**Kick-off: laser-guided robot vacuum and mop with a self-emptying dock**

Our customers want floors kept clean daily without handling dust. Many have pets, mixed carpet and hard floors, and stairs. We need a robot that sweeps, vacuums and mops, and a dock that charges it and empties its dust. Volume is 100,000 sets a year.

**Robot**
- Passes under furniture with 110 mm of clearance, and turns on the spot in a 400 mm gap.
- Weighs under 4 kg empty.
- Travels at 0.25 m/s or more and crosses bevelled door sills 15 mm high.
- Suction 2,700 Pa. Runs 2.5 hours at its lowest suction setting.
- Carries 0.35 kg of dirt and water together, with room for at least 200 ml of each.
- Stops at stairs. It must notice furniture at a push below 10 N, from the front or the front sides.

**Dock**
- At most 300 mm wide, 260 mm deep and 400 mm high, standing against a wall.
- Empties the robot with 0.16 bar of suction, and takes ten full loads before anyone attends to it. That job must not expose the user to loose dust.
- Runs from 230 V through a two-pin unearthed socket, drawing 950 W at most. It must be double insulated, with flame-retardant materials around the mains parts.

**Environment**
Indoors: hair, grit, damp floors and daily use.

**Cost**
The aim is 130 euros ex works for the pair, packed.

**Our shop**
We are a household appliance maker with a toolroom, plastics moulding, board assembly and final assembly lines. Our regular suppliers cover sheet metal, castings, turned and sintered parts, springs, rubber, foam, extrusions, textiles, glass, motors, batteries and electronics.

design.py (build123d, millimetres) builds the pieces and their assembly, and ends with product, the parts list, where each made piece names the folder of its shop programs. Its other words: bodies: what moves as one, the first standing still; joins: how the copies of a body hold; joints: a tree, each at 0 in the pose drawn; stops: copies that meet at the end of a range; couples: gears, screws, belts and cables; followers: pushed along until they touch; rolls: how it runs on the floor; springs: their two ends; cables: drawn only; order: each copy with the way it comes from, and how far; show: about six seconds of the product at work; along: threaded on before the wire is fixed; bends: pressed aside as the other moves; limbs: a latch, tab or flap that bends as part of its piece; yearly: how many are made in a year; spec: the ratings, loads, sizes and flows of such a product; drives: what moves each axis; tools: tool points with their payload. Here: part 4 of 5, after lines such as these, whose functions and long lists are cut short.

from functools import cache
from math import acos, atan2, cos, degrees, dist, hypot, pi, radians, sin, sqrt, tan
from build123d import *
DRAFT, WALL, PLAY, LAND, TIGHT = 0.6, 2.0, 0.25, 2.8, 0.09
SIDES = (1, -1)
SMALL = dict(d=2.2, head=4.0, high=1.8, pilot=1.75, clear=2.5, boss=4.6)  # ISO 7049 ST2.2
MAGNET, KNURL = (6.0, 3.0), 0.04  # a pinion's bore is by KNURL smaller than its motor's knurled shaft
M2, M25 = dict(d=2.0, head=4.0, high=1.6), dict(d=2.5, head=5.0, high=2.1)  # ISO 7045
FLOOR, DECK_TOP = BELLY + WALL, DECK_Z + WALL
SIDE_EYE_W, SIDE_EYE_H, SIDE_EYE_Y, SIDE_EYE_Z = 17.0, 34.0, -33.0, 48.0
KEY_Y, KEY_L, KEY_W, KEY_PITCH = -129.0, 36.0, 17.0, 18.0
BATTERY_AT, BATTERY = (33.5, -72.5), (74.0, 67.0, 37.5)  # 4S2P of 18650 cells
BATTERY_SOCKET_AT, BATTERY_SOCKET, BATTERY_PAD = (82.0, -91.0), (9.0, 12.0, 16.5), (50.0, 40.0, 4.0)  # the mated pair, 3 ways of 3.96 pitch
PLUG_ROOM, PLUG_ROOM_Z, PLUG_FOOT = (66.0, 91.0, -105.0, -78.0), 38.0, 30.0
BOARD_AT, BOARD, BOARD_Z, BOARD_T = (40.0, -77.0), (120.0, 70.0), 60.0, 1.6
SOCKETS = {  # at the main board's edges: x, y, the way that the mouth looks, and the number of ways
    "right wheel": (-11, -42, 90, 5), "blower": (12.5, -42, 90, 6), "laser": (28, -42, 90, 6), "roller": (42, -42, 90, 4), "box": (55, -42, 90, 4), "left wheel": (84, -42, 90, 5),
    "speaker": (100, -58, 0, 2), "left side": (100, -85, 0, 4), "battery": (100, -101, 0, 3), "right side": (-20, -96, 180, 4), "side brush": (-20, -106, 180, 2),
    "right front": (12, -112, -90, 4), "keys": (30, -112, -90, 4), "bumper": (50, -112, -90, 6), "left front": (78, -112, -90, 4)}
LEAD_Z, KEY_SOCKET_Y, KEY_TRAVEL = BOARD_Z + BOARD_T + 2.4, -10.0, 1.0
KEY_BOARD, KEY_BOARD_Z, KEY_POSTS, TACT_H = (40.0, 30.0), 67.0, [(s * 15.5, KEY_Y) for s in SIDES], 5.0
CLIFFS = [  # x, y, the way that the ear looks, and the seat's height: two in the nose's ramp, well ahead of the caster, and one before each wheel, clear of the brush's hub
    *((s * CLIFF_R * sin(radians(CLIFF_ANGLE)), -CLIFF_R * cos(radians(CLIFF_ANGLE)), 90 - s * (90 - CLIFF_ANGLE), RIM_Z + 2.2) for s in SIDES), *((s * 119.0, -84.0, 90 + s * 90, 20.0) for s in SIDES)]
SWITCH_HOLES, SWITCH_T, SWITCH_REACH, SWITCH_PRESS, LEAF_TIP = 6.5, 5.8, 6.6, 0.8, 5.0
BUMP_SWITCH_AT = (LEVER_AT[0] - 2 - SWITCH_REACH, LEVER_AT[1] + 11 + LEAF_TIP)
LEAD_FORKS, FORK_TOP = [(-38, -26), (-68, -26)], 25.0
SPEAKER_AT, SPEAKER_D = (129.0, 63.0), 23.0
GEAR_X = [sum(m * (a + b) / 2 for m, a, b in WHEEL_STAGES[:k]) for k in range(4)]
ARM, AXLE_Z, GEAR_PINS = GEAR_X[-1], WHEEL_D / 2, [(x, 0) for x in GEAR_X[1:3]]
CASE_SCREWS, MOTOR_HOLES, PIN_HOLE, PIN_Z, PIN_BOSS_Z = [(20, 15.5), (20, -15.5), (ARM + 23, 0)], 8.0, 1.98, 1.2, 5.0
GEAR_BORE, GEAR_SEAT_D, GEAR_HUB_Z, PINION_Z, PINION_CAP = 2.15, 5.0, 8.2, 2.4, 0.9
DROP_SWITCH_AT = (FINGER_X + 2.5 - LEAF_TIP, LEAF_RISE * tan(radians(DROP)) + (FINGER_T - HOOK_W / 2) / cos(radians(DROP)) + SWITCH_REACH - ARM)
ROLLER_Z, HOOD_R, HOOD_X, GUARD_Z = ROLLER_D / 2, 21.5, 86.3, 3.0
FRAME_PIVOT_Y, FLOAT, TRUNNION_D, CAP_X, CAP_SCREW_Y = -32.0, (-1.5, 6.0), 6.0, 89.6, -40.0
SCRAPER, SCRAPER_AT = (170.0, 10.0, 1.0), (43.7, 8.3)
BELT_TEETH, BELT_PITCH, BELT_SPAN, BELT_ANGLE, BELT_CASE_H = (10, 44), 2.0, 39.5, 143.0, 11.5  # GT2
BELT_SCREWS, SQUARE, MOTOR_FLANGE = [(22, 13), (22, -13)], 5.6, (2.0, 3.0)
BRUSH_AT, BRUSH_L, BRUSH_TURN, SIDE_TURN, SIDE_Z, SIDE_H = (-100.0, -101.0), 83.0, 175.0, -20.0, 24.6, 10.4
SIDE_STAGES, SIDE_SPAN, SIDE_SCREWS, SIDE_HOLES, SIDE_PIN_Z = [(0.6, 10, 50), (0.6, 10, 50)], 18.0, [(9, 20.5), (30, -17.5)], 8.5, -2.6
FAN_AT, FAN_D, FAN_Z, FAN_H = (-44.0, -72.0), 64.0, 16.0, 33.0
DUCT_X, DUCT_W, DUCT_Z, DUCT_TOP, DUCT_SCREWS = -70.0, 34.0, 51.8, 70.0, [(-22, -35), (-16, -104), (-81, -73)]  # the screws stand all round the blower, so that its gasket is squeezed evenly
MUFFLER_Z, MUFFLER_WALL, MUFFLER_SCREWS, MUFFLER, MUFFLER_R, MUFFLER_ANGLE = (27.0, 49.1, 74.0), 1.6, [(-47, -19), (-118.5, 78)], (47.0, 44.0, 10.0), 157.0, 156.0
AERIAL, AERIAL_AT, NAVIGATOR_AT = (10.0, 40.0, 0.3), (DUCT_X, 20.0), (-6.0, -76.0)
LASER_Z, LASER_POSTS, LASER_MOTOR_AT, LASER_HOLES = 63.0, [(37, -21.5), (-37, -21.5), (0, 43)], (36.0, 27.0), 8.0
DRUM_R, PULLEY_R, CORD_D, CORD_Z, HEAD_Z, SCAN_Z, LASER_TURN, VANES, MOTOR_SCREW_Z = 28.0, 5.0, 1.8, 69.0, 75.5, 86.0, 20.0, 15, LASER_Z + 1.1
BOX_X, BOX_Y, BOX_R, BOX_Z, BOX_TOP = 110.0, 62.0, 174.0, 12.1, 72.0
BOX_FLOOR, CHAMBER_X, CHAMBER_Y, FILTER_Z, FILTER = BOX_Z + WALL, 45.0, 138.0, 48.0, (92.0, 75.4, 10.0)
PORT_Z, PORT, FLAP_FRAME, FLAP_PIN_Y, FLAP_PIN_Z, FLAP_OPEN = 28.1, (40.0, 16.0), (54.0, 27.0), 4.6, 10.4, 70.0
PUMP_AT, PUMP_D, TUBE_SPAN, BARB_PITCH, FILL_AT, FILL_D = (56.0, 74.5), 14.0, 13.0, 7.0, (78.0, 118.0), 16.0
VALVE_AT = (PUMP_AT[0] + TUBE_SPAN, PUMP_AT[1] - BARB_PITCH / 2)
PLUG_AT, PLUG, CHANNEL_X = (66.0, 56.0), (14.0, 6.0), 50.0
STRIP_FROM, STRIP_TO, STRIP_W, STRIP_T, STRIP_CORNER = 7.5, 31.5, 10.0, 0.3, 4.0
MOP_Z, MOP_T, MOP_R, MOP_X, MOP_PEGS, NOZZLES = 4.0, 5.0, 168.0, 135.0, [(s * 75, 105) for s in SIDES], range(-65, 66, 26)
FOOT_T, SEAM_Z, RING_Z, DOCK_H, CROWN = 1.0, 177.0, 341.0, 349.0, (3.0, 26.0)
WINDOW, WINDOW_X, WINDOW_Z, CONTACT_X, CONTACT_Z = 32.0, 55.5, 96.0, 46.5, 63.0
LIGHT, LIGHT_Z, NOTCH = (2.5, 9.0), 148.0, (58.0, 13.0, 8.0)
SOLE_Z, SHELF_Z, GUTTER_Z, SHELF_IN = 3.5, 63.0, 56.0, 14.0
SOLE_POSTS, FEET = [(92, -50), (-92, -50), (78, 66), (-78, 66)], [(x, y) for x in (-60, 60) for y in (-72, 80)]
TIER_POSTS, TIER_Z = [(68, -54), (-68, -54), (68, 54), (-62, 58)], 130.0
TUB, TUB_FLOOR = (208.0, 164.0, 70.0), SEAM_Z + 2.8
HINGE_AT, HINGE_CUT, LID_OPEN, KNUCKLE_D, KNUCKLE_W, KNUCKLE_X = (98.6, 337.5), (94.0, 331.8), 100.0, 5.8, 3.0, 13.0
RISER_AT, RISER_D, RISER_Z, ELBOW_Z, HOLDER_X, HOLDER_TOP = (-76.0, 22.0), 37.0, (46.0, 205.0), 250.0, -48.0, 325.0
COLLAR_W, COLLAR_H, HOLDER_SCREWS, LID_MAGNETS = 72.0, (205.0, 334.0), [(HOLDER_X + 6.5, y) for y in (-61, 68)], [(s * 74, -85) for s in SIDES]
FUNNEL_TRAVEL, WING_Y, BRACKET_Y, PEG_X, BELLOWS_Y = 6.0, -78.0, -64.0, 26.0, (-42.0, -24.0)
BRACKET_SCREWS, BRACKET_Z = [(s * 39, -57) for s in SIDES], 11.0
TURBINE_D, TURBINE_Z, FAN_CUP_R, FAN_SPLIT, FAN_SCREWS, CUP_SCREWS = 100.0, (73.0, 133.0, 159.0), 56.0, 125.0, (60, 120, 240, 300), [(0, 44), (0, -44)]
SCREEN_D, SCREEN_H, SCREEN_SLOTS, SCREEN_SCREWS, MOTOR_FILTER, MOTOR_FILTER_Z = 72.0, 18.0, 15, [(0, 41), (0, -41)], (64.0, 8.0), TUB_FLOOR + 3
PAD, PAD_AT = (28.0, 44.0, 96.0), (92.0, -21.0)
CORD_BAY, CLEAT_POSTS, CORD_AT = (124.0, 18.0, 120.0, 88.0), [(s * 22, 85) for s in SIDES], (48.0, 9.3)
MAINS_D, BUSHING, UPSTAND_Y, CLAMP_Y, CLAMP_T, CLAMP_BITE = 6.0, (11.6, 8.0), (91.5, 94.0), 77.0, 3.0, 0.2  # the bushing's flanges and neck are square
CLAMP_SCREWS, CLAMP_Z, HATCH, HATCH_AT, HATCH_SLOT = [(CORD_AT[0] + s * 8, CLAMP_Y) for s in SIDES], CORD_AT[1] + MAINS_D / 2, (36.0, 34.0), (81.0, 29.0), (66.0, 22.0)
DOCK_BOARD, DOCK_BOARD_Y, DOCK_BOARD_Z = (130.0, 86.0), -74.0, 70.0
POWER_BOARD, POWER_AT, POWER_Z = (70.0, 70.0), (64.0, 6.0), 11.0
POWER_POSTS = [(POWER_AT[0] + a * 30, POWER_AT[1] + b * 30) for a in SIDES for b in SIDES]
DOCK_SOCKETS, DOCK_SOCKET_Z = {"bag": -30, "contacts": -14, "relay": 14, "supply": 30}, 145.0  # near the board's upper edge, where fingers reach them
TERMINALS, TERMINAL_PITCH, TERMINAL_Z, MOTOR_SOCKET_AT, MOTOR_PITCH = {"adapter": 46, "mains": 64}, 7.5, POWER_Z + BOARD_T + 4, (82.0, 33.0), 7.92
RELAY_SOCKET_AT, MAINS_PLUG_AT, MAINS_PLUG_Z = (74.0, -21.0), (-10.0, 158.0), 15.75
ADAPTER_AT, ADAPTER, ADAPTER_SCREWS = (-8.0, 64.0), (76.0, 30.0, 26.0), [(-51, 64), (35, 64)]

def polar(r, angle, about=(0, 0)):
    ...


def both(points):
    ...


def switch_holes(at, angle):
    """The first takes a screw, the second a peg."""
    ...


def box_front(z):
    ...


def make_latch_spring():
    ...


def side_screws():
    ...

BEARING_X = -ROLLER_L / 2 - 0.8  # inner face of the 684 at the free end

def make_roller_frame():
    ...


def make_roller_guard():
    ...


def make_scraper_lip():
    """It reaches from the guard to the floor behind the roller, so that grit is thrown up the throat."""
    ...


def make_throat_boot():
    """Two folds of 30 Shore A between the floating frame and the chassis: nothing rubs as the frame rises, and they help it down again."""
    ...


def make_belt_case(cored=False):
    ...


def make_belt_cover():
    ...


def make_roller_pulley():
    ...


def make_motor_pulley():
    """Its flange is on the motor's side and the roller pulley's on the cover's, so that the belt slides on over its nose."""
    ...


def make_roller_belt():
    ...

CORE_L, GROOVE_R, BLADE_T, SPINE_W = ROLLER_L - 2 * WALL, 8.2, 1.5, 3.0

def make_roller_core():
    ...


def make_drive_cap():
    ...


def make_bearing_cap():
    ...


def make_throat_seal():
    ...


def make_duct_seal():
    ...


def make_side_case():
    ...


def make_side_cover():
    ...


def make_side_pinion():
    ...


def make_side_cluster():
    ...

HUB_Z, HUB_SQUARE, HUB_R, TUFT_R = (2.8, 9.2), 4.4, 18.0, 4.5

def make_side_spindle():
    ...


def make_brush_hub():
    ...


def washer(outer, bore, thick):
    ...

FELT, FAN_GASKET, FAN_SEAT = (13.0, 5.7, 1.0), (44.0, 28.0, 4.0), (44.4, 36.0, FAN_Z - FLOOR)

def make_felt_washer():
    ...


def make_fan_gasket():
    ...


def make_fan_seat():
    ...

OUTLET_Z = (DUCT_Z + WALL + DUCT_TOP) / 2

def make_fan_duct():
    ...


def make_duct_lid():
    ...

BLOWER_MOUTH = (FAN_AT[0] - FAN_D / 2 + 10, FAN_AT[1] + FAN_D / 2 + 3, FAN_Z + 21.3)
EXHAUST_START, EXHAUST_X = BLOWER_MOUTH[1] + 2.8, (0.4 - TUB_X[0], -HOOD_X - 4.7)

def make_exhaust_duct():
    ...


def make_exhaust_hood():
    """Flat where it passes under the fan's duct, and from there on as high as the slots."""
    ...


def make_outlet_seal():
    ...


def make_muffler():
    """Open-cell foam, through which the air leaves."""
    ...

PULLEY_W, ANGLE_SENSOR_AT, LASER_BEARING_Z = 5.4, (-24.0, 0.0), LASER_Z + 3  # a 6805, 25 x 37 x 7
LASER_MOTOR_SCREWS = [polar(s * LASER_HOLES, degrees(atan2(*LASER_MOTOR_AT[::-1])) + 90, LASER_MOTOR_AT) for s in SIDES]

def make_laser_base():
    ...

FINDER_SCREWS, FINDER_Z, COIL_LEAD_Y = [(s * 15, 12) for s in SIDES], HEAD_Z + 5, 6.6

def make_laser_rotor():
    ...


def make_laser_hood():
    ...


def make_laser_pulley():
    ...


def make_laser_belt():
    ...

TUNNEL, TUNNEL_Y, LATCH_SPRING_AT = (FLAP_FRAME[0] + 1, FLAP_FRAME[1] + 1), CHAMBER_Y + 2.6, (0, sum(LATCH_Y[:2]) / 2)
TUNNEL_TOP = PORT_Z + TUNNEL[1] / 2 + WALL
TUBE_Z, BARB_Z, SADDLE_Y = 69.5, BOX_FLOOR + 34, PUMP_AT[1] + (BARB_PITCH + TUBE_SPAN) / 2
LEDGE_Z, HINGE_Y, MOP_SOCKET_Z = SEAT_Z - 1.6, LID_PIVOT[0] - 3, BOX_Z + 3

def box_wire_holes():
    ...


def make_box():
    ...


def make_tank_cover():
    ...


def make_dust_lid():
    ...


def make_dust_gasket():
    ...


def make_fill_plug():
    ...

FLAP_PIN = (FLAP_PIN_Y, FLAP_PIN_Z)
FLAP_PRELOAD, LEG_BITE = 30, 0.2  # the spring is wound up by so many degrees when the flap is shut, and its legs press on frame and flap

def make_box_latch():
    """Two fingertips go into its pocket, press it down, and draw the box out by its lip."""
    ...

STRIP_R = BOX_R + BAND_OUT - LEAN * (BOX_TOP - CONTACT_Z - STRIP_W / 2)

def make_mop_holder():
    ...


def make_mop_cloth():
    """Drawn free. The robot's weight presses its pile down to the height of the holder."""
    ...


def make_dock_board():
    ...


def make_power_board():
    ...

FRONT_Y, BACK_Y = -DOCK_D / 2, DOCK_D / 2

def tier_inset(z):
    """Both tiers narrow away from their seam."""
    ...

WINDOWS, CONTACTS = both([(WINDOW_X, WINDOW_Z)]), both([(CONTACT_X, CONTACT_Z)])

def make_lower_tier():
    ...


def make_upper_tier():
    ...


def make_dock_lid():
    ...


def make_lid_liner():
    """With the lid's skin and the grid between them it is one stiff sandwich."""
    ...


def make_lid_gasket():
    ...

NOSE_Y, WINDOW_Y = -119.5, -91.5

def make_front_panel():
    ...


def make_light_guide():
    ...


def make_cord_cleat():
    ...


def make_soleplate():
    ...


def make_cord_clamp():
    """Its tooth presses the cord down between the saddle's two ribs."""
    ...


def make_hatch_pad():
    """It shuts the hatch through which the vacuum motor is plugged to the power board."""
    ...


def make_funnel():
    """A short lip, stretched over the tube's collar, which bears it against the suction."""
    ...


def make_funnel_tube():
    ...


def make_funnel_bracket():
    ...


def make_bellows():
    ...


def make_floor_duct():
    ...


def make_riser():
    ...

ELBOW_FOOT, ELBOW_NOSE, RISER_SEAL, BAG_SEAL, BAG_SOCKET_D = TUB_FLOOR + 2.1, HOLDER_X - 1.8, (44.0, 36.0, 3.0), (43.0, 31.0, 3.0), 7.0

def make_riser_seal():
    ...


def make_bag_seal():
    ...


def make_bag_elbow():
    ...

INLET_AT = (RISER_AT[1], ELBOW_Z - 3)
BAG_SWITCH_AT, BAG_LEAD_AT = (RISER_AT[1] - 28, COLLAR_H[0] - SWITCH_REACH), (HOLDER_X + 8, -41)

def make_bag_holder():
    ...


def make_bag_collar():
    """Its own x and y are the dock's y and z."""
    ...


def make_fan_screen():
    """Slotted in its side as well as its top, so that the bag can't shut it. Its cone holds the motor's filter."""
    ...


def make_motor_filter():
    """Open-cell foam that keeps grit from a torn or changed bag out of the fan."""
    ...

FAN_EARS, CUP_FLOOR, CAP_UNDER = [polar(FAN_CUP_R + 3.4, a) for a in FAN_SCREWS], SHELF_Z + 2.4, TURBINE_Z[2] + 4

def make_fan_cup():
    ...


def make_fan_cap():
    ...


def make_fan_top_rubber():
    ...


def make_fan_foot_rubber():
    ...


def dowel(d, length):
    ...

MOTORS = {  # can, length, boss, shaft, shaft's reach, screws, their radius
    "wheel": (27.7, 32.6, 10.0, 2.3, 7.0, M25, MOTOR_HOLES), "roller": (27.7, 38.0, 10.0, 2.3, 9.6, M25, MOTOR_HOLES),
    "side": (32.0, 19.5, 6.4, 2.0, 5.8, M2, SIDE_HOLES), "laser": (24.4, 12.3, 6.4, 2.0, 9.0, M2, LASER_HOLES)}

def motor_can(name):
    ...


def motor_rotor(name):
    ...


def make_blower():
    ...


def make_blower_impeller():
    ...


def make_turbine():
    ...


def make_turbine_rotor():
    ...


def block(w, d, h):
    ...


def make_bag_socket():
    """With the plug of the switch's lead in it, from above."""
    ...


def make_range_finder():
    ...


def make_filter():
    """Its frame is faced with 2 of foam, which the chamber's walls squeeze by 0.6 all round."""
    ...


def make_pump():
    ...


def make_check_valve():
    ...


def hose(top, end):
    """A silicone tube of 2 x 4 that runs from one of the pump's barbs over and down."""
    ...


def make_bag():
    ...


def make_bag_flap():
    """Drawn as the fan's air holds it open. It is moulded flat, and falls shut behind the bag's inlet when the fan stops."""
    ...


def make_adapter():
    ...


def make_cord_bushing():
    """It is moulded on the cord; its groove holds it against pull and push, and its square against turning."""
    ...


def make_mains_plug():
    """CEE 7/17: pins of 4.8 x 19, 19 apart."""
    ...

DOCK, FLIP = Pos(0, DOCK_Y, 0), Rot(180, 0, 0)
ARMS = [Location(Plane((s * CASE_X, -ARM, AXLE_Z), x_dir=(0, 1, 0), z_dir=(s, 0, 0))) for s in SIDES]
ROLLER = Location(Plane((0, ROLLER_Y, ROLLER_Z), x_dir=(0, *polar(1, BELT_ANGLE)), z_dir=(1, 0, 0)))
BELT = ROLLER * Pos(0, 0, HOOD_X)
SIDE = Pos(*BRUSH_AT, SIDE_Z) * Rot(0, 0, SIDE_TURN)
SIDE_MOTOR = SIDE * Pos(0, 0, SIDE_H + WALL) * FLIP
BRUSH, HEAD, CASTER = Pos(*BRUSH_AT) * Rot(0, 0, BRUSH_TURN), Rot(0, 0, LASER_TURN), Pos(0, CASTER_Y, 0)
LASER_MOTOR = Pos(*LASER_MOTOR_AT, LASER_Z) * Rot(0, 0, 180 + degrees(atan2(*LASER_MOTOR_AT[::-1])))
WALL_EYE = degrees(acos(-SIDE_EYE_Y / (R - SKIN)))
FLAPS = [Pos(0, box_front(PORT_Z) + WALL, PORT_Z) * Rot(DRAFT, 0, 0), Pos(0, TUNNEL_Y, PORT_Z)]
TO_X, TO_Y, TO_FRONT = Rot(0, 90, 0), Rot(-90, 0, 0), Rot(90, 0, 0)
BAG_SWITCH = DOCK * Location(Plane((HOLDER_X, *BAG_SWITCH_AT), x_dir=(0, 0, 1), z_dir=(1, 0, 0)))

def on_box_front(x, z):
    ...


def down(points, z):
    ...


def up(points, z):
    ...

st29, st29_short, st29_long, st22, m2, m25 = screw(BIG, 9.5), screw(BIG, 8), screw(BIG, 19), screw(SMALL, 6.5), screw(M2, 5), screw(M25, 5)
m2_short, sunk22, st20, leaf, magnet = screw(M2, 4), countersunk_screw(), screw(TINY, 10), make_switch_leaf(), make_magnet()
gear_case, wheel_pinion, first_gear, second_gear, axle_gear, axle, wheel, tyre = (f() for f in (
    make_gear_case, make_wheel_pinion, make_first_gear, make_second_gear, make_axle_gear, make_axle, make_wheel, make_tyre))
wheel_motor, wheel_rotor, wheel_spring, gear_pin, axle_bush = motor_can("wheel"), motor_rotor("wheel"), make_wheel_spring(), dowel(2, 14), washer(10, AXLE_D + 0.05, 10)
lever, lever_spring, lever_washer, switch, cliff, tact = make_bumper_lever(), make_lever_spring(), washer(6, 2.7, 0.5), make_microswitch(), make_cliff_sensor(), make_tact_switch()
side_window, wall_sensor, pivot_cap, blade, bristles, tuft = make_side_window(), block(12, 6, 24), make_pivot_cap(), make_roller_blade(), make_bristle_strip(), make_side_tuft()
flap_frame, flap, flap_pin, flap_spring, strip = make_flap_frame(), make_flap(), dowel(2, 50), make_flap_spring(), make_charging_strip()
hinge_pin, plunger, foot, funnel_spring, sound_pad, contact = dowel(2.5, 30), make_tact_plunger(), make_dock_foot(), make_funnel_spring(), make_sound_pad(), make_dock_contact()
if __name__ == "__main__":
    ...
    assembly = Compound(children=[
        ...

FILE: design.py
        *[at * Pos(GEAR_X[1], 0, 0) * first_gear for at in ARMS],  # First gear
        *[at * Pos(GEAR_X[2], 0, 0) * second_gear for at in ARMS],  # Second gear
        *[at * Pos(ARM, 0, 0) * axle_gear for at in ARMS],  # Axle gear
        *[at * Pos(ARM, 0, -8) * axle_bush for at in ARMS],  # Axle bush
        *[at * Pos(ARM, 0, 0) * axle for at in ARMS],  # Axle
        *[at * Pos(ARM, 0, 0) * wheel for at in ARMS],  # Wheel
        *[at * Pos(ARM, 0, 0) * tyre for at in ARMS],  # Tyre
        Pos() * make_roller_frame(),  # Roller frame-1
        Pos() * make_roller_guard(),  # Roller guard-1
        Pos(0, *SCRAPER_AT) * Rot(45, 0, 0) * Pos(0, 0, -SCRAPER[2]) * make_scraper_lip(),  # Scraper lip-1
        Pos() * make_throat_boot(),  # Throat boot-1
        *[Pos(s * CAP_X, 0, 0) * pivot_cap for s in SIDES],  # Pivot cap
        *[at * st22 for at in down(both([(CAP_X, CAP_SCREW_Y)]), ROLLER_Z + WALL)],  # Pivot cap screw
        BELT * make_belt_case(),  # Belt case-1
        BELT * make_belt_cover(),  # Belt cover-1
        *[BELT * at * st22 for at in down(BELT_SCREWS, BELT_CASE_H + WALL)],  # Belt cover screw
        BELT * Pos(BELT_SPAN, 0, 0) * motor_can("roller"),  # Roller motor-1
        BELT * Pos(BELT_SPAN, 0, 0) * motor_rotor("roller"),  # Roller motor rotor-1
        *[BELT * Pos(BELT_SPAN, s * MOTOR_HOLES, WALL) * m25 for s in SIDES],  # Roller motor screw
        BELT * Pos(BELT_SPAN, 0, 0) * make_motor_pulley(),  # Motor pulley-1
        BELT * make_roller_pulley(),  # Roller pulley-1
        BELT * washer(12, 8.05, 7),  # Pulley bush-1
        BELT * make_roller_belt(),  # Roller belt-1
        ROLLER * make_roller_core(),  # Roller core-1
        ROLLER * Pos(0, 0, CORE_L / 2) * make_drive_cap(),  # Drive cap-1
        ROLLER * FLIP * Pos(0, 0, CORE_L / 2) * make_bearing_cap(),  # Bearing cap-1
        *[ROLLER * Rot(0, 0, a) * TO_FRONT * Pos(0, 0, -BLADE_T / 2) * blade for a in (90, 270)],  # Roller blade
        *[ROLLER * Rot(0, 0, a) * bristles for a in (0, 180)],  # Bristle strip
        ROLLER * Pos(0, 0, BEARING_X - 4) * washer(5.6, 4, 4),  # Roller bearing inner-1
        ROLLER * Pos(0, 0, BEARING_X - 4) * washer(9, 5.7, 4),  # Roller bearing outer-1
        SIDE * make_side_case(),  # Side gear case-1
        SIDE * make_side_cover(),  # Side gear cover-1
        *[at * st29_long for at in down(side_screws(), SIDE_Z + SIDE_H + WALL)],  # Side gearbox screw
        SIDE_MOTOR * motor_can("side"),  # Side motor-1
        SIDE_MOTOR * motor_rotor("side"),  # Side motor rotor-1
        *[SIDE_MOTOR * Pos(0, s * SIDE_HOLES, WALL) * m2 for s in SIDES],  # Side motor screw
        SIDE_MOTOR * Pos(0, 0, PINION_Z) * make_side_pinion(),  # Side pinion-1
        SIDE * Pos(SIDE_SPAN, 0, SIDE_PIN_Z) * dowel(2, 14),  # Side gear pin-1
        SIDE * Pos(SIDE_SPAN, 0, 0) * make_side_cluster(),  # Side cluster gear-1
        SIDE * make_side_spindle(),  # Side spindle gear-1
        BRUSH * Pos(0, 0, HUB_Z[1]) * make_felt_washer(),  # Felt washer-1
        BRUSH * make_brush_hub(),  # Brush hub-1
        *[BRUSH * Rot(0, 0, a) * tuft for a in (0, 120, 240)],  # Side bristles
        BRUSH * Pos(0, 0, HUB_Z[0] + 2) * FLIP * st22,  # Brush screw-1
        Pos(*FAN_AT, FLOOR) * make_fan_seat(),  # Fan seat-1
        Pos(*FAN_AT, FAN_Z) * make_blower(),  # Blower-1
        Pos(*FAN_AT, FAN_Z) * make_blower_impeller(),  # Blower impeller-1
        Pos(*FAN_AT, DUCT_Z - FAN_GASKET[2]) * make_fan_gasket(),  # Fan gasket-1
        Pos() * make_fan_duct(),  # Fan duct-1
        Pos() * make_duct_lid(),  # Duct lid-1
        *[at * st29 for at in down(DUCT_SCREWS, DUCT_Z + WALL)],  # Duct screw
        Pos(*AERIAL_AT, DUCT_TOP + WALL) * block(*AERIAL),  # Aerial-1
        Pos() * make_exhaust_duct(),  # Exhaust duct-1
        Pos() * make_exhaust_hood(),  # Exhaust hood-1
        Pos(BLOWER_MOUTH[0], EXHAUST_START, BLOWER_MOUTH[2]) * TO_FRONT * make_outlet_seal(),  # Outlet seal-1
        Rot(0, 0, MUFFLER_ANGLE + 90) * Pos(0, -MUFFLER_R, (MUFFLER_Z[0] + MUFFLER_Z[2]) / 2) * TO_FRONT * make_muffler(),  # Muffler-1
        *[at * st29 for at in down(MUFFLER_SCREWS, MUFFLER_Z[1])],  # Exhaust screw
        Pos() * make_laser_base(),  # Laser base-1
        *[at * st29 for at in up(LASER_POSTS, LASER_Z)],  # Laser screw
        Pos(0, 0, LASER_BEARING_Z) * washer(28.8, 25, 7),  # Laser bearing inner-1
        Pos(0, 0, LASER_BEARING_Z) * washer(37, 28.9, 7),  # Laser bearing outer-1
        Pos(0, 0, LASER_Z + WALL) * washer(21, 16, 7),  # Sending coil-1
        HEAD * Pos(0, 0, LASER_BEARING_Z + 1) * washer(15, 10, 6.5),  # Receiving coil-1
        Pos(*ANGLE_SENSOR_AT, LASER_Z - 1) * block(5, 4, 3.4),  # Angle sensor-1
        HEAD * make_laser_rotor(),  # Laser rotor-1
        HEAD * make_range_finder(),  # Range finder-1
        *[HEAD * at * st22 for at in down(FINDER_SCREWS, FINDER_Z + BOARD_T)],  # Range finder screw
        HEAD * make_laser_hood(),  # Laser hood-1
        LASER_MOTOR * motor_can("laser"),  # Laser motor-1
        LASER_MOTOR * motor_rotor("laser"),  # Laser motor rotor-1
        *[at * m2_short for at in down(LASER_MOTOR_SCREWS, MOTOR_SCREW_Z)],  # Laser motor screw
        Pos(*LASER_MOTOR_AT, CORD_Z) * make_laser_pulley(),  # Laser pulley-1
        Pos(0, 0, CORD_Z) * make_laser_belt(),  # Laser belt-1
        Pos() * make_box(),  # Box-1
        Pos() * make_tank_cover(),  # Tank cover-1
        Pos() * make_dust_lid(),  # Dust lid-1
        Pos(0, 0, BOX_TOP - 3) * make_dust_gasket(),  # Dust gasket-1
        Pos(0, (BOX_Y + WALL + CHAMBER_Y) / 2 + 0.3, FILTER_Z) * make_filter(),  # Filter-1
        Pos(*FILL_AT) * make_fill_plug(),  # Fill plug-1
        *[at * flap_frame for at in FLAPS],  # Flap frame
        *[at * flap for at in FLAPS],  # Flap
        *[at * Pos(-25, *FLAP_PIN) * TO_X * flap_pin for at in FLAPS],  # Flap pin
        *[at * flap_spring for at in FLAPS],  # Flap spring
        Pos() * make_box_latch(),  # Box latch-1
        Pos(*LATCH_SPRING_AT, TUNNEL_TOP) * make_latch_spring(),  # Latch spring-1
        on_box_front(0, PORT_Z) * make_throat_seal(),  # Throat seal-1
        on_box_front(DUCT_X, OUTLET_Z) * make_duct_seal(),  # Duct seal-1
        Pos(PLUG_AT[0], box_front(PLUG_AT[1]) + 2, PLUG_AT[1] - PLUG[1] / 2) * block(PLUG[0], 4, PLUG[1]),  # Contact pads-1
        *[Pos(0, 0, CONTACT_Z - STRIP_W / 2) * Rot(0, 0, a) * strip for a in (90 - STRIP_TO, 90 + STRIP_FROM)],  # Charging strip
        Pos(*PUMP_AT) * make_pump(),  # Pump-1
        Pos(*VALVE_AT) * make_check_valve(),  # Check valve-1
        Pos(PUMP_AT[0], PUMP_AT[1] + BARB_PITCH / 2) * Rot(0, 0, 90) * hose(TUBE_Z, BOX_FLOOR + 1.5),  # Suction tube-1
        Pos(PUMP_AT[0], VALVE_AT[1]) * hose(BARB_Z + 13, BOX_FLOOR + 14),  # Delivery tube-1
        Pos() * make_mop_holder(),  # Mop holder-1
        Pos() * make_mop_cloth(),  # Mop cloth-1
        *[at * magnet for at in down(MOP_PEGS, MOP_SOCKET_Z)],  # Box magnet
        *[at * magnet for at in down(MOP_PEGS, MOP_SOCKET_Z - MAGNET[1])],  # Mop magnet
        DOCK * make_soleplate(),  # Soleplate-1
        *[DOCK * at * foot for at in down(FEET, 0)],  # Dock foot
        *[DOCK * at * st29 for at in up(SOLE_POSTS, SOLE_Z + 1)],  # Soleplate screw
        DOCK * make_lower_tier(),  # Lower tier-1
        DOCK * make_upper_tier(),  # Upper tier-1
        *[DOCK * at * st29 for at in down(TIER_POSTS, TIER_Z + WALL)],  # Tier screw
        DOCK * make_dock_lid(),  # Dock lid-1
        DOCK * make_lid_liner(),  # Lid liner-1
        DOCK * Pos(0, 0, RING_Z - 0.9) * make_lid_gasket(),  # Lid gasket-1
        *[DOCK * at * magnet for at in down(LID_MAGNETS, RING_Z - MAGNET[1])],  # Tier magnet
        *[DOCK * at * magnet for at in down(LID_MAGNETS, RING_Z + 0.4)],  # Lid magnet
        *[DOCK * Pos(s * (KNUCKLE_X - 0.5), *HINGE_AT) * Rot(0, s * 90, 0) * hinge_pin for s in SIDES],  # Hinge pin
        DOCK * make_front_panel(),  # Front panel-1
        *[DOCK * Pos(x, 0, z) * contact for x, z in CONTACTS],  # Dock contact
        DOCK * Pos(0, FRONT_Y + tier_inset(LIGHT_Z), LIGHT_Z) * Rot(DRAFT, 0, 0) * make_light_guide(),  # Light guide-1
        DOCK * make_cord_cleat(),  # Cord cleat-1
        *[DOCK * Pos(x, CORD_BAY[3] + 9 + WALL, z) * TO_Y * st29 for x, z in CLEAT_POSTS],  # Cleat screw
        DOCK * Pos(CORD_AT[0], 0, CORD_AT[1]) * make_cord_bushing(),  # Cord bushing-1
        DOCK * make_cord_clamp(),  # Cord clamp-1
        *[DOCK * at * st29 for at in down(CLAMP_SCREWS, CLAMP_Z + CLAMP_T)],  # Cord clamp screw
        DOCK * Pos(0, 0, SHELF_Z) * make_hatch_pad(),  # Hatch pad-1
        DOCK * Pos(*MAINS_PLUG_AT, MAINS_PLUG_Z) * Rot(0, 0, 90) * make_mains_plug(),  # Mains plug-1
        DOCK * Pos(0, DOCK_BOARD_Y, DOCK_BOARD_Z + DOCK_BOARD[1] / 2) * TO_FRONT * make_dock_board(),  # Dock board-1
        DOCK * Pos(*POWER_AT, POWER_Z) * make_power_board(),  # Power board-1
        *[DOCK * at * st29_short for at in down(POWER_POSTS, POWER_Z + BOARD_T)],  # Power board screw
        DOCK * Pos(*ADAPTER_AT) * make_adapter(),  # Adapter-1
        *[DOCK * at * st29 for at in down(ADAPTER_SCREWS, BRACKET_Z + WALL)],  # Adapter screw
        DOCK * make_funnel(),  # Funnel-1
        DOCK * make_funnel_tube(),  # Funnel tube-1
        DOCK * make_funnel_bracket(),  # Funnel bracket-1
        *[DOCK * at * st29 for at in down(BRACKET_SCREWS, BRACKET_Z + WALL)],  # Bracket screw
        *[DOCK * Pos(s * PEG_X, WING_Y, PORT_Z) * TO_Y * funnel_spring for s in SIDES],  # Funnel spring
        DOCK * make_bellows(),  # Bellows-1
        DOCK * make_floor_duct(),  # Floor duct-1
        DOCK * Pos(*RISER_AT) * make_riser(),  # Riser-1
        DOCK * Pos(*RISER_AT) * make_bag_elbow(),  # Bag elbow-1
        DOCK * make_bag_holder(),  # Bag holder-1
        *[DOCK * at * st29 for at in down(HOLDER_SCREWS, TUB_FLOOR + WALL)],  # Holder screw
        DOCK * Pos(*RISER_AT, ELBOW_FOOT - RISER_SEAL[2]) * make_riser_seal(),  # Riser seal-1
        DOCK * Pos(ELBOW_NOSE, *INLET_AT) * TO_X * make_bag_seal(),  # Bag seal-1
        DOCK * Pos(*BAG_LEAD_AT, TUB_FLOOR) * make_bag_socket(),  # Bag socket-1
        BAG_SWITCH * switch,  # Bag switch-1
        BAG_SWITCH * leaf,  # Bag switch leaf-1
        DOCK * Pos(HOLDER_X + SWITCH_T, *switch_holes(BAG_SWITCH_AT, 90)[0]) * TO_X * st20,  # Bag switch screw-1
        DOCK * Location(Plane.YZ.offset(HOLDER_X + 0.1)) * make_bag_collar(),  # Bag collar-1
        DOCK * make_bag(),  # Bag-1
        DOCK * make_bag_flap(),  # Bag flap-1
        DOCK * Pos(0, 0, MOTOR_FILTER_Z) * make_motor_filter(),  # Motor filter-1
        DOCK * make_fan_screen(),  # Fan screen-1
        *[DOCK * at * st29 for at in down(SCREEN_SCREWS, TUB_FLOOR + WALL)],  # Screen screw
        DOCK * make_fan_cup(),  # Fan cup-1
        *[DOCK * at * st29 for at in down(CUP_SCREWS, CUP_FLOOR)],  # Fan cup screw
        DOCK * make_fan_foot_rubber(),  # Fan foot rubber-1
        DOCK * make_turbine(),  # Turbine-1
        DOCK * make_turbine_rotor(),  # Turbine rotor-1
        DOCK * make_fan_top_rubber(),  # Fan top rubber-1
        DOCK * make_fan_cap(),  # Fan cap-1
        *[DOCK * at * st29 for at in down(FAN_EARS, FAN_SPLIT + WALL)],  # Fan cap screw
        *[DOCK * at * sound_pad for at in down(both([PAD_AT]), SHELF_Z)],  # Sound pad
    ])


# ======== The product
def made(material, finish, *names, **words):
    return {n: {"folder": n.lower().replace(" ", "_"), "material": material, "finish": finish, **words} for n in names}


def bought(what, finish, material, grams, *names, **words):
    return {n: {"bought": what, "finish": finish, "material": material, "grams": grams, **words} for n in names}


def standard(what, *names):
    return {n: {"bought": what} for n in names}


def motor(name, key, what, grams):
    kind, r = MOTORS[key][5:]
    taps = [{"male": False, "d": kind["d"], "pitch": 0.45 if kind is M25 else 0.4, "from": [0, s * r, 0], "to": [0, s * r, -4]} for s in SIDES]
    return bought(what, "zinc steel", "steel", round(0.7 * grams), name, threads=taps) | bought(what, "copper", "steel", round(0.3 * grams), name + " rotor")


def copies(name, count, first=1):
    return [f"{name}-{k}" for k in range(first, first + count)]


def one(*names):
    return [n if n[-1].isdigit() else n + "-1" for n in names]

def put(names, way=(0, 0, 1), travel=90, **words):
    return {"put": one(*names) if isinstance(names, list) else [names] if names[0] == "@" else one(names), "from": list(way), "travel": travel, **words}


def group(name, first, *steps):
    return {"group": name, "steps": [{"put": one(first)}, *steps]}


def wound(name):
    return {"put": one(name), "in_place": "wound"}  # the round belt is stretched over its pulleys


def point(place, *local_point):
    return [round(v, 3) for v in (place * Pos(*local_point)).position]


def hinge(name, on, at, axis, **words):
    return {"name": name, "type": "hinge", "on": on, "moves": name, "at": list(at), "axis": list(axis), **words}


def slide(name, on, at, axis, travel, **words):
    return {"name": name, "type": "slide", "on": on, "moves": name, "at": list(at), "axis": list(axis), "range": [0, travel], **words}


def stop(joint, at, *between):
    return {"joint": joint, "at": at, "between": one(*between)}


def mesh(follows, drive, stage, *between):
    return {"follows": follows, "drive": drive, "ratio": -stage[2] / stage[1], "between": one(*between)}


def joined(how, *pairs):
    return [[*one(a, b), how] for a, b in pairs]


X, Y, Z, MINUS_X, MINUS_Y, BELOW = (1, 0, 0), (0, 1, 0), (0, 0, 1), (-1, 0, 0), (0, -1, 0), (0, 0, -1)
HANDS = [(1, "left", 1), (2, "right", -1)]
BLACK, GREY, WHITE, STEEL = "#1d1d1f plastic", "#3a3b3d plastic", "white plastic", "stainless steel"
DOCK_PARTS = [*one("Soleplate", "Lower tier", "Upper tier", "Front panel", "Light guide", "Cord cleat", "Cord bushing", "Cord clamp", "Hatch pad", "Mains plug", "Dock board", "Power board", "Adapter",
                   "Funnel bracket", "Bellows", "Floor duct", "Riser", "Bag elbow", "Bag holder", "Bag switch", "Bag switch leaf", "Bag switch screw", "Riser seal", "Bag seal", "Bag socket",
                   "Motor filter", "Fan screen", "Fan cup", "Fan foot rubber", "Turbine", "Fan top rubber", "Fan cap"),
              *(c for n in ("Dock foot", "Soleplate screw", "Tier screw", "Power board screw", "Fan cap screw") for c in copies(n, 4)),
              *(c for n in ("Dock contact", "Cleat screw", "Adapter screw", "Bracket screw", "Funnel spring", "Screen screw", "Fan cup screw", "Sound pad", "Holder screw", "Tier magnet", "Hinge pin",
                              "Cord clamp screw") for c in copies(n, 2))]


def wheel_module(k, hand, s):
    """The steps that build one wheel's arm aside and put it into the chassis."""
    out, inward = (s, 0, 0), (-s, 0, 0)
    return [group(f"{hand} wheel", f"Wheel-{k}", {"put": [f"Tyre-{k}"], "in_place": "poured"}, put(f"Axle-{k}", inward, 40)),  # the tyre is injected round its wheel
            group(f"{hand} arm", f"Gear case-{k}", put(f"Axle bush-{k}", out, 30), put(copies("Gear pin", 2, 2 * k - 1), out, 30), put([f"Wheel motor-{k}", f"Wheel motor rotor-{k}"], inward, 50),
                  put(copies("Wheel motor screw", 2, 2 * k - 1), out, 30), put(f"Wheel pinion-{k}", out, 30), put(f"@{hand} wheel", inward, 50), put(f"Axle gear-{k}", out, 30),
                  put(f"First gear-{k}", out, 30), put(f"Second gear-{k}", out, 30), put(f"{hand.title()} gear cover", out, 30), put(copies("Gear cover screw", 3, 3 * k - 2), out, 20)),
            put(f"@{hand} arm"), put(f"{hand.title()} wheel housing"), put(copies("Housing screw", 3, 3 * k - 2)),
            put([f"Drop switch-{k}", f"Drop switch leaf-{k}"], Z, 20), put(f"Drop switch screw-{k}", Z, 20), put(f"Wheel spring-{k}", Z, 20)]


def flap_unit(k):
    return group(f"flap {k}", f"Flap frame-{k}", put(f"Flap-{k}", Y, 20), put(f"Flap spring-{k}", Y, 20), put(f"Flap pin-{k}", X, 60))


# ======== Leads
# A lead of several cores is drawn as two of them, and a flat one by its thickness
def lead(d, finish, *runs):
    """A lead round the corners given, each run of them on its own body."""
    corners = [(body, Vector(at)) for body, *points in runs for at in points]
    station = lambda body, at, way: [body, [round(v, 2) for v in at], [round(v, 3) for v in way.normalized()]]
    steps = [b - a for (_, a), (_, b) in zip(corners, corners[1:])]
    share = [step.length * (0.9 if k in (0, len(steps) - 1) else 0.48) for k, step in enumerate(steps)]
    through = [station(*corners[0], steps[0])]
    for k, (body, at) in enumerate(corners[1:-1]):
        cut = min(share[k], share[k + 1], 6 * d)
        through += [station(body, at - steps[k].normalized() * cut, steps[k]), station(body, at + steps[k + 1].normalized() * cut, steps[k + 1])]
    return {"d": d, "finish": f"{finish} plastic", "through": through + [station(*corners[-1], steps[-1])]}


RED_FIRST, BLACK_FIRST = ("red", "black"), ("black", "red")


def twin(d, *runs, colours=RED_FIRST):
    """A red and a black core side by side."""
    return [lead(d, colour, *((body, *(Vector(at) + Vector(1, 1, 1) * s * 0.36 * d for at in points)) for body, *points in runs)) for s, colour in zip(SIDES, colours)]


def socket(name, out=8, along=0):
    """The mouth of one of the main board's sockets, and the first corner of its lead."""
    x, y, angle, _ = SOCKETS[name]
    mouth = polar(along, angle + 90, (x, y))
    return "chassis", (*mouth, LEAD_Z), (*polar(out, angle, mouth), LEAD_Z)


def in_dock(*points):
    return "dock", *(point(DOCK, *at) for at in points)


def dock_socket(name, along=0):
    x, y = DOCK_SOCKETS[name] + along, DOCK_BOARD_Y - BOARD_T
    return (x, y - 6, DOCK_SOCKET_Z), (x, y - 16, DOCK_SOCKET_Z)


def terminal(name, along=0, out=12):
    x, y = TERMINALS[name] + along, POWER_AT[1] + POWER_BOARD[1] / 2
    return (x, y - 1, TERMINAL_Z), (x, y + out, TERMINAL_Z)


def laser_loop(inset):
    return "chassis", (26, inset - 28, 55), (inset - 40, inset - 28, 55), (inset - 40, 46 - inset, 55), (14 - inset, 46 - inset, 55)


def drop_lead(side):
    x, y = DROP_SWITCH_AT
    return "chassis", (side * 114, y + 6.2, 63.4), (side * x, y + 6.2, 63.4), (side * x, y + 4, 63.4)


def cliff_lead(cliff):
    at = polar(-5, cliff[2], cliff[:2])
    return "chassis", (*at, 46), (*at, cliff[3] + WALL)


def behind_bumper(*angles):
    return [(*polar(167, a - 90), 67) for a in angles]


SIGNAL, POWER, PACK, MAINS = 1.0, 1.4, 1.8, 2.2  # the battery's cores are 20 AWG
CORES = [(TERMINAL_PITCH / 2, "brown"), (-TERMINAL_PITCH / 2, "blue")]
CABLES = [
    # The battery's lead lies folded beside it, long enough to be plugged while the battery is out
    *twin(PACK, ("chassis", (BATTERY_AT[0] + BATTERY[0] / 2, -102, 24), (88, -102, 19), (88, -81, 18), (75, -81, 18), (75, -97, 19), (82, -97, 22), (*BATTERY_SOCKET_AT, 23), (*BATTERY_SOCKET_AT, PLUG_FOOT)),
          colours=BLACK_FIRST),
    *twin(PACK, ("chassis", (*BATTERY_SOCKET_AT, PLUG_FOOT + BATTERY_SOCKET[2]), (*BATTERY_SOCKET_AT, 53), (113, -101, 53), *socket("battery", 13)[:0:-1]), colours=BLACK_FIRST),
    *twin(POWER, socket("left wheel", 10), ("chassis", (78, -31, 44)), ("left arm", (77, -47, 35), point(ARMS[0], 10.85, 0, -36.6))),
    *twin(POWER, socket("right wheel"), ("chassis", (-11, -30, 44), (-16, -26, FORK_TOP - 3), (-80.2, -26, FORK_TOP - 3), (-80.2, -47, FORK_TOP - 3)), ("right arm", (-80, -47, 35), point(ARMS[1], 10.85, 0, -36.6))),
    *twin(POWER, socket("roller", 9), ("chassis", (40, -32, 50)), ("roller frame", (36, -19, 50.6), point(BELT, BELT_SPAN + 10.85, 0, -39))),
    *twin(POWER, socket("side brush", 50), ("chassis", (-87.8, -105.4, 64), point(SIDE_MOTOR, 13, 0, -20.5))),
    *twin(POWER, socket("blower"), ("chassis", (13, -32, 32), (-12, -32, 29), (-13, -51, 21), (*polar(22, 35, FAN_AT), 21))),
    # The leads of the laser and the keys lie in loops, so that the top can be set down beside the chassis while they are plugged
    *twin(SIGNAL, socket("laser", 8, -4), laser_loop(0), ("chassis", (14, 14, 54), (21, 14, 50.1), point(LASER_MOTOR, 9.8, 0, -13.2))),
    *twin(SIGNAL, socket("laser"), laser_loop(3), ("chassis", (1, 0, 55), (1, 0, LASER_Z + 3), (8, 0, LASER_Z + 3))),
    *(lead(SIGNAL, colour, ("laser", point(HEAD, s * 0.6, COIL_LEAD_Y, HEAD_Z - WALL), point(HEAD, s * 0.6, COIL_LEAD_Y, FINDER_Z))) for s, colour in zip(SIDES, ("red", "black"))),
    lead(SIGNAL, "white", socket("laser", 8, 4), laser_loop(6), ("chassis", (2, 8, 55), (*ANGLE_SENSOR_AT, 55), (*ANGLE_SENSOR_AT, LASER_Z - 1))),
    *twin(POWER, socket("box", 14), ("chassis", (62, 0, 66), (PLUG_AT[0], 42, PLUG_AT[1]), (PLUG_AT[0], box_front(PLUG_AT[1]) - 7, PLUG_AT[1]))),
    *twin(SIGNAL, socket("speaker"), ("chassis", (112, -42, 70.5), (131, -34, 70.5), (131, 50, 64), (*SPEAKER_AT, 40), (*SPEAKER_AT, FLOOR + 5.5))),
    *twin(SIGNAL, socket("keys", 10), ("chassis", (27, -128, 58), (-62, -128, 58), (-62, -143, 58), (32, -146, 58), (32, -139, 70.6), (KEY_BOARD[0] / 2, KEY_Y + KEY_SOCKET_Y, 70.6))),
    lead(1.1, "black", ("chassis", (NAVIGATOR_AT[0] + 6, NAVIGATOR_AT[1] + 7, LEAD_Z + 2), (-14, -56, 70), (-30, -10, 72.9), (AERIAL_AT[0] + 14, AERIAL_AT[1], 72.9), (*AERIAL_AT, 72.9))),
    *twin(SIGNAL, socket("left side", 14, 2), drop_lead(1)),
    lead(SIGNAL, "white", socket("left side", 24, -2), cliff_lead(CLIFFS[2])),
    *twin(SIGNAL, socket("right side", 60, -2), ("chassis", (-112, -82, 64)), drop_lead(-1)),
    lead(SIGNAL, "white", socket("right side", 60, 1), ("chassis", (-100, -83, 62), (-123, -84, 58)), cliff_lead(CLIFFS[3])),
    *twin(SIGNAL, socket("left front", 8, 2), ("chassis", (54, -121, 50), (BUMP_SWITCH_AT[0] - 4, BUMP_SWITCH_AT[1], 39.5))),
    lead(SIGNAL, "white", socket("left front", 16, -2), ("chassis", (34, -134, 52)), cliff_lead(CLIFFS[0])),
    *twin(SIGNAL, socket("right front", 8, -2), ("chassis", (-20, -126, 52), (-53, -124, 52), (4 - BUMP_SWITCH_AT[0], BUMP_SWITCH_AT[1], 39.5))),
    lead(SIGNAL, "white", socket("right front", 12, 2), ("chassis", (-10, -134, 52)), cliff_lead(CLIFFS[1])),
    lead(SIGNAL, "white", socket("bumper", 20), ("bumper", (10, -152, 53), (10, -163, 53))),
    *(lead(SIGNAL, "white", socket("bumper", 26, 4 * s), ("bumper", *behind_bumper(*range(start, s * 71, s * 14), s * WALL_EYE), (*polar(167, s * WALL_EYE - 90), SIDE_EYE_Z + 12))) for s, start in ((1, 28), (-1, 0))),
    *twin(SIGNAL, ("box", (61, 66.2, 56), (61, 74, 56), (60, 74.5, BARB_Z))),
    *twin(SIGNAL, ("box", (64, 66.2, 54.5), (65, 78, 54.5), (69, 77, 40), (69, 73.9, BOX_FLOOR + 14))),
    *(lead(SIGNAL, colour, ("box", (72 + 0.6 * s, 66.2, 57), (74.5 + 0.6 * s, 77, 57), (74.5 + 0.6 * s, 77, 66 + 0.6 * s), (65, 67.5, 66 + 0.6 * s), (CHANNEL_X - 1.2, 67.5, 66 + 0.6 * s), (CHANNEL_X - 1.2, 90, 66 + 0.6 * s),
                            (CHANNEL_X - 1.2, 135, 60 + 0.6 * s), (CHANNEL_X - 1.2, 155, 60 + 0.6 * s), *way, (x, 158, z), (x, sqrt(STRIP_R ** 2 - x * x), z)))
      for s, colour, way, (x, z) in zip(SIDES, BLACK_FIRST, ([(38, 155, 61)], [(36, 154, 58.5), (24, 148, 59), (-29, 148, 60)]), box_wire_holes())),
    lead(MAINS_D, "black", in_dock((*MAINS_PLUG_AT, MAINS_PLUG_Z), (CORD_AT[0], MAINS_PLUG_AT[1], MAINS_PLUG_Z), (CORD_AT[0], 128, CORD_AT[1]), (CORD_AT[0], CLAMP_Y - 6, CORD_AT[1]))),
    *(lead(MAINS, colour, in_dock((CORD_AT[0] + at / 3, CLAMP_Y - 6, CORD_AT[1]), (CORD_AT[0] + at / 3, 63, CORD_AT[1]), *terminal("mains", at)[::-1])) for at, colour in CORES),
    *(lead(MAINS, colour, in_dock(*terminal("adapter", -at, 17 - at), (ADAPTER_AT[0] + ADAPTER[0] / 2, 58 - at, TERMINAL_Z + 2))) for at, colour in CORES),
    *(lead(MAINS, colour, in_dock(*((MOTOR_SOCKET_AT[0] - at, MOTOR_SOCKET_AT[1], z) for z in (TERMINAL_Z + 5, 42)), *((HATCH_SLOT[0] - at / 3, HATCH_SLOT[1] + at, z) for z in (46, 84)), (58, 6 + at, 100), (29.6, 4 + at, 100)))
      for at, colour in CORES),
    *twin(POWER, in_dock((22, ADAPTER_AT[1] - ADAPTER[1] / 2, 22), (24, 38, 24), (27, -30, 42), (44, -64, 46), (44, -64, 68), (30, -78, 66), (30, -91.6, 66), *dock_socket("supply")[::-1]), colours=BLACK_FIRST),
    *twin(SIGNAL, in_dock((*RELAY_SOCKET_AT, POWER_Z + BOARD_T + 6), (*RELAY_SOCKET_AT, 40), (52, -64, 46), (52, -62, 67), (14, -66, 67), (14, -91.6, 67), *dock_socket("relay")[::-1])),
    # Plus is the contact, and the charging strip, on the robot's right
    *(lead(POWER, colour, in_dock(*dock_socket("contacts", s), (s * 16 - 6, -97, 84), (s * 34, -96, 74), (s * 44, -90, 66), (s * CONTACT_X, NOSE_Y + 22, 66))) for s, colour in zip(SIDES, BLACK_FIRST)),
    *twin(SIGNAL, in_dock(*dock_socket("bag"), (-30, -91.6, 161), (-34, -66, 161), (-38, -64, 84), (-52, -46, 84), (-48, -46, 160), (*BAG_LEAD_AT, 162), (*BAG_LEAD_AT, TUB_FLOOR - 7))),
    *twin(SIGNAL, in_dock((*BAG_LEAD_AT, TUB_FLOOR + 8), (*BAG_LEAD_AT, 195), (-44, -26, 195), (-45, -16, 187), (-45, BAG_SWITCH_AT[0], 187), (-45, BAG_SWITCH_AT[0], BAG_SWITCH_AT[1] - 4))),
]


product = {
    "name": "Laser-guided vacuum and mop robot with self-emptying dock",
    "yearly": 100000,
    "pieces": {
        **made("ABS", BLACK, "Chassis", "Upper shell", "Bumper", "Bumper strip", "Battery door", "Left wheel housing", "Right wheel housing", "Gear case",
               "Wheel", "Roller frame", "Belt case", "Belt cover", "Side gear cover", "Brush hub", "Fan duct", "Duct lid", "Exhaust duct", "Exhaust hood", "Laser base", "Laser rotor",
               "Laser hood", "Box", "Tank cover", "Dust lid", "Dock lid", "Lid liner", "Cord cleat", "Bag elbow", "Bag holder"),
        **made("ABS", GREY, "Roller guard", "Roller core", "Flap frame", "Flap", "Mop holder"),
        **made("ABS", "#303032 gloss paint", "Gloss top"),
        **made("ABS V0", BLACK, "Soleplate", "Lower tier", "Upper tier", "Floor duct", "Funnel tube", "Funnel bracket", "Riser", "Fan screen"),
        **made("PP V0", GREY, "Fan cup", "Fan cap"),
        **made("PC", "#0c0c0e plastic", "Key cap", "Front window", "Side window"),
        **made("PC V0", "#0c0c0e plastic", "Front panel"),
        **made("PC", BLACK, "Turret guard"),
        **made("PC V0", "clear", "Light guide"),
        **made("acetal (POM)", WHITE, "Bumper lever", "First gear", "Axle gear", "Side cluster gear", "Roller pulley", "Motor pulley", "Laser pulley", "Pivot cap", "Drive cap", "Bearing cap"),
        **made("acetal (POM)", GREY, "Caster wheel", "Box latch", "Side gear case"),
        **made("PA6", "#e8e2cf plastic", "Wheel pinion", "Side pinion", "Second gear", "Side spindle gear"),
        **made("PA6", BLACK, "Caster fork"),
        **made("PA6 V0", BLACK, "Cord clamp"),
        **made("PA6-GF30", BLACK, "Left gear cover", "Right gear cover"),
        **made("TPE", "#2b2b2d rubber", "Tyre"),
        **made("rubber EPDM", "black rubber", "Fan seat", "Dock foot", "Throat boot"),
        **made("rubber EPDM V0", "black rubber", "Funnel", "Fan top rubber", "Fan foot rubber"),
        **made("silicone", "#5a5d61 rubber", "Fill plug"),
        **made("silicone V0", "#5a5d61 rubber", "Bellows"),
        **made("rubber NBR", "#5a5d61 rubber", "Roller blade", "Scraper lip"),
        **made("foam", "#2f2f31 foam", "Throat seal", "Duct seal", "Fan gasket", "Dust gasket", "Lid gasket", "Riser seal", "Bag seal", "Battery pad", "Outlet seal", "Muffler"),
        **made("foam V0", "#2f2f31 foam", "Sound pad", "Hatch pad", "Motor filter"),
        **made("felt", "#9aa3ab felt", "Felt washer"),
        **made("fabric", "#8b9299 fabric", "Mop cloth"),
        **made("card", "#a9763f card", "Bag collar"),
        **made("aluminium 5052-H32", "#48494c anodised aluminium", "Turret disc"),
        **made("brass C260", "nickel", "Charging strip"),
        **made("cold-heading steel C10C", "zinc steel", "Axle", "Caster stem"),
        **made("stainless steel 304", STEEL, "Wheel spring", "Lever spring", "Latch spring", "Funnel spring"),
        **made("FR4", "green", "Main board", "Key board", "Dock board", "Power board"),
        **standard("TAPPING 2.9x9.5", "Shell screw", "Door screw", "Housing screw", "Duct screw", "Exhaust screw", "Laser screw", "Soleplate screw", "Tier screw", "Cleat screw", "Adapter screw",
                   "Cord clamp screw", "Bracket screw", "Holder screw", "Screen screw", "Fan cup screw", "Fan cap screw"),
        **standard("TAPPING 2.9x8", "Main board screw", "Power board screw"), **standard("TAPPING 2.9x19", "Side gearbox screw"),
        **standard("TAPPING 2.2x6.5", "Key board screw", "Lever screw", "Cliff screw", "Gear cover screw", "Pivot cap screw", "Belt cover screw", "Brush screw", "Range finder screw"),
        **bought("countersunk tapping screw ISO 7050 ST2.2 x 6.5", "zinc steel", "steel", 0.15, "Strip screw", threads=[{"male": True, "d": SMALL["d"], "pitch": -0.8, "from": [0, 0, -1.1], "to": [0, 0, -6.5]}]),
        **standard("TAPPING 2x10", "Bumper switch screw", "Drop switch screw", "Bag switch screw"),
        **standard("ISO7045 M2.5x5", "Wheel motor screw", "Roller motor screw"), **standard("ISO7045 M2x5", "Side motor screw"), **standard("ISO7045 M2x4", "Laser motor screw"),  # these go in with thread locker
        **standard("MAGNET 6x3", "Box magnet", "Mop magnet", "Tier magnet", "Lid magnet"),
        **standard("ISO7089 M2.5", "Lever washer"), **standard("DIN6799 4", "Caster clip"), **standard("ISO2338 2x14", "Gear pin", "Side gear pin"),
        **bought("knurled pin 3 x 20", STEEL, "stainless steel 304", 1.1, "Caster pin"),
        **bought("knurled pin 2.5 x 30", STEEL, "stainless steel 304", 1.15, "Hinge pin"), **bought("knurled pin 2 x 50", STEEL, "stainless steel 304", 1.2, "Flap pin"),
        **standard("BEARING 684", "Roller bearing inner", "Roller bearing outer"), **standard("BEARING 6805", "Laser bearing inner", "Laser bearing outer"),
        **bought("sintered bronze bush 6 x 10 x 10", "bronze", "bronze", 3.4, "Axle bush"), **bought("sintered bronze bush 8 x 12 x 7", "bronze", "bronze", 3, "Pulley bush"),
        **motor("Wheel motor", "wheel", "DC motor 365, 12 V 4 W, 4500 rpm, with knurled shaft and Hall encoder", 62), **motor("Roller motor", "roller", "DC motor 385, 12 V 9 W, 5700 rpm, with knurled shaft", 74),
        **motor("Side motor", "side", "DC motor 500, 12 V 1 W, 4500 rpm, with knurled shaft", 45), **motor("Laser motor", "laser", "DC motor 300, 5 V 0.3 W, 1500 rpm, with knurled shaft", 22),
        **bought("brushless fan motor 14.4 V 40 W, 2700 Pa, with driver", GREY, "PBT-GF30", 105, "Blower"), **bought("brushless fan motor 14.4 V 40 W, 2700 Pa, with driver", WHITE, "PBT-GF30", 25, "Blower impeller"),
        **bought("vacuum motor 230 V 900 W with thermal cut-out, class II", "zinc steel", "steel", 620, "Turbine"),
        **bought("vacuum motor 230 V 900 W with thermal cut-out, class II", "aluminium", "steel", 280, "Turbine rotor"),
        **bought("lithium-ion battery 14.4 V 5.2 Ah, 4S2P 18650, with protection and thermistor", "#3f8fd0 plastic", "cells", 400, "Battery"),
        **bought("GT2 toothed belt 136 x 6", "black rubber", "rubber", 1, "Roller belt"), **bought("round stretch belt 1.8 x 195", "black rubber", "rubber", 0.6, "Laser belt"),
        **bought("nylon strip brush 166", "#6b6e72 plastic", "PA6", 5, "Bristle strip", flexible=True), **bought("nylon bristle tuft 78", "#6b6e72 plastic", "PA6", 0.6, "Side bristles", flexible=True),
        **bought(f"stainless torsion spring 0.3 x 3, 8 coils, {FLAP_PRELOAD} deg preload", STEEL, "stainless steel 304", 0.05, "Flap spring", flexible=True),
        **bought("microswitch 30 V 0.1 A with leaf", BLACK, "PBT", 0.6, "Bumper switch", "Drop switch", "Bag switch"),
        **bought("microswitch 30 V 0.1 A with leaf", STEEL, "stainless steel 304", 0.09, "Bumper switch leaf", "Drop switch leaf", "Bag switch leaf", flexible=True),
        **bought("long-travel tact switch 6 x 6 x 5", BLACK, "PBT", 0.15, "Key switch"), **bought("long-travel tact switch 6 x 6 x 5", "white rubber", "silicone", 0.045, "Key plunger"),
        **bought("panel socket with plug, 3 ways, 7 A", BLACK, "PBT", 2, "Battery socket"),
        **bought("infrared cliff sensor 3.3 V", BLACK, "PC", 2, "Cliff sensor"), **bought("infrared obstacle sensor and dock receiver 3.3 V", BLACK, "PC", 3, "Front sensor"),
        **bought("infrared wall sensor 3.3 V", BLACK, "PC", 2, "Wall sensor"), **bought("reflective optical sensor 3.3 V", BLACK, "PC", 0.2, "Angle sensor"),
        **bought("laser triangulation sensor 5 V 1 W, class 1, with optical data link", BLACK, "PC", 16, "Range finder"),
        **bought("wireless power coil 5 V, sender with light receiver", "copper", "copper", 5, "Sending coil"), **bought("wireless power coil 5 V, receiver", "copper", "copper", 3, "Receiving coil"),
        **bought("adhesive Wi-Fi antenna 2.4 GHz, 40 x 10, with coaxial lead and U.FL plug", BLACK, "PET", 0.8, "Aerial"),
        **bought("speaker 23 mm 8 ohm 1 W", BLACK, "steel", 5, "Speaker"), **bought("spring pin connector, 4 ways, 2 A", BLACK, "PBT", 1, "Spring pins"),
        **bought("contact pad connector, 4 ways, 2 A", "brass", "PBT", 0.7, "Contact pads"), **bought("sprung charging contact 2 A, nickel plated", "nickel", "brass", 3, "Dock contact"),
        **bought("diaphragm pump 5 V 0.8 W, 40 ml/min", WHITE, "PP", 14, "Pump"), **bought("check valve 2 mm with sensing contacts", WHITE, "PP", 1, "Check valve"),
        **bought("silicone tube 2 x 4", "#d8dde0 rubber", "silicone", 0.8, "Suction tube", "Delivery tube", tube=4),
        **bought("pleated filter 92 x 75.4 x 10 in a foam-faced frame", WHITE, "foam", 14, "Filter"), **bought("nonwoven dust bag 3 l with rubber flap in its inlet", "white fabric", "fabric", 18, "Bag"),
        **bought("nonwoven dust bag 3 l with rubber flap in its inlet", "black rubber", "rubber", 2.3, "Bag flap"),
        **bought("power supply 230 V to 19 V 1 A, class II, encased", BLACK, "PC V0", 85, "Adapter"), **bought("grooved strain relief bushing, moulded on 6 mm cord", BLACK, "PVC", 1.2, "Cord bushing"),
        **bought("mains plug CEE 7/17 on 2 x 0.75 cord", BLACK, "PVC", 25, "Mains plug"), **bought("sealed panel socket with plug, 2 ways, 1 A", BLACK, "PBT", 0.8, "Bag socket"),
    },
    "bodies": {
        "chassis": one("Chassis"),
        **{name: parts for k, hand, s in HANDS for name, parts in {
            f"{hand} arm": [*one(f"Gear case-{k}", f"{hand.title()} gear cover", f"Wheel motor-{k}", f"Axle bush-{k}"), *copies("Gear cover screw", 3, 3 * k - 2),
                            *copies("Wheel motor screw", 2, 2 * k - 1), *copies("Gear pin", 2, 2 * k - 1)],
            f"{hand} wheel": [f"{n}-{k}" for n in ("Wheel", "Tyre", "Axle", "Axle gear")], f"{hand} second gear": [f"Second gear-{k}"], f"{hand} first gear": [f"First gear-{k}"],
            f"{hand} motor": [f"Wheel motor rotor-{k}", f"Wheel pinion-{k}"], f"{hand} lever": [f"Bumper lever-{k}"]}.items()},
        "caster": one("Caster fork", "Caster stem", "Caster clip", "Caster pin"), "caster wheel": one("Caster wheel"),
        "roller frame": [*one("Roller frame", "Roller guard", "Scraper lip", "Belt case", "Belt cover", "Roller motor", "Pulley bush", "Roller belt", "Roller bearing outer"), *copies("Belt cover screw", 2), *copies("Roller motor screw", 2)],
        "roller": [*one("Roller core", "Drive cap", "Bearing cap", "Roller pulley", "Roller bearing inner"), *copies("Roller blade", 2), *copies("Bristle strip", 2)],
        "roller motor": one("Roller motor rotor", "Motor pulley"),
        "side brush": [*one("Side spindle gear", "Brush hub", "Brush screw", "Felt washer"), *copies("Side bristles", 3)], "side cluster": one("Side cluster gear"), "side motor": one("Side motor rotor", "Side pinion"),
        "laser": [*one("Laser rotor", "Laser hood", "Range finder", "Receiving coil", "Laser bearing outer"), *copies("Range finder screw", 2)], "laser motor": one("Laser motor rotor", "Laser pulley"),
        "fan": one("Blower impeller"), "keys": one("Key cap"),
        "bumper": [*one("Bumper", "Bumper strip", "Front window", "Front sensor"), *copies("Strip screw", 6), *copies("Side window", 2), *copies("Wall sensor", 2)],
        "box": [*one("Box", "Tank cover", "Filter", "Fill plug", "Latch spring", "Throat seal", "Duct seal", "Contact pads", "Pump", "Check valve", "Suction tube", "Delivery tube", "Mop holder", "Mop cloth"),
                *(c for n in ("Flap frame", "Flap pin", "Flap spring", "Charging strip", "Box magnet", "Mop magnet") for c in copies(n, 2))],
        "inlet flap": ["Flap-1"], "port flap": ["Flap-2"], "dust lid": one("Dust lid", "Dust gasket"), "latch": one("Box latch"),
        "dock": DOCK_PARTS, "bag": one("Bag collar", "Bag", "Bag flap"), "dock lid": one("Dock lid", "Lid liner", "Lid gasket") + copies("Lid magnet", 2), "funnel": one("Funnel", "Funnel tube"), "dock fan": one("Turbine rotor"),
    },
    "joins": [
        *joined("glue", ("Gloss top", "Upper shell"), ("Turret disc", "Turret guard")),  # by adhesive transfer tape
        *joined("glue", ("Mop cloth", "Mop holder")),  # the cloth clings to hook tape that is glued to the holder, and peels off for washing
        *joined("glue", ("Throat boot", "Chassis")),  # its front flange is bonded to the roller frame in the same way
        *joined("glue", ("Scraper lip", "Roller guard"), ("Outlet seal", "Exhaust duct"), ("Muffler", "Exhaust duct"), ("Aerial", "Duct lid"), ("Hatch pad", "Lower tier"), ("Bag socket", "Upper tier")),
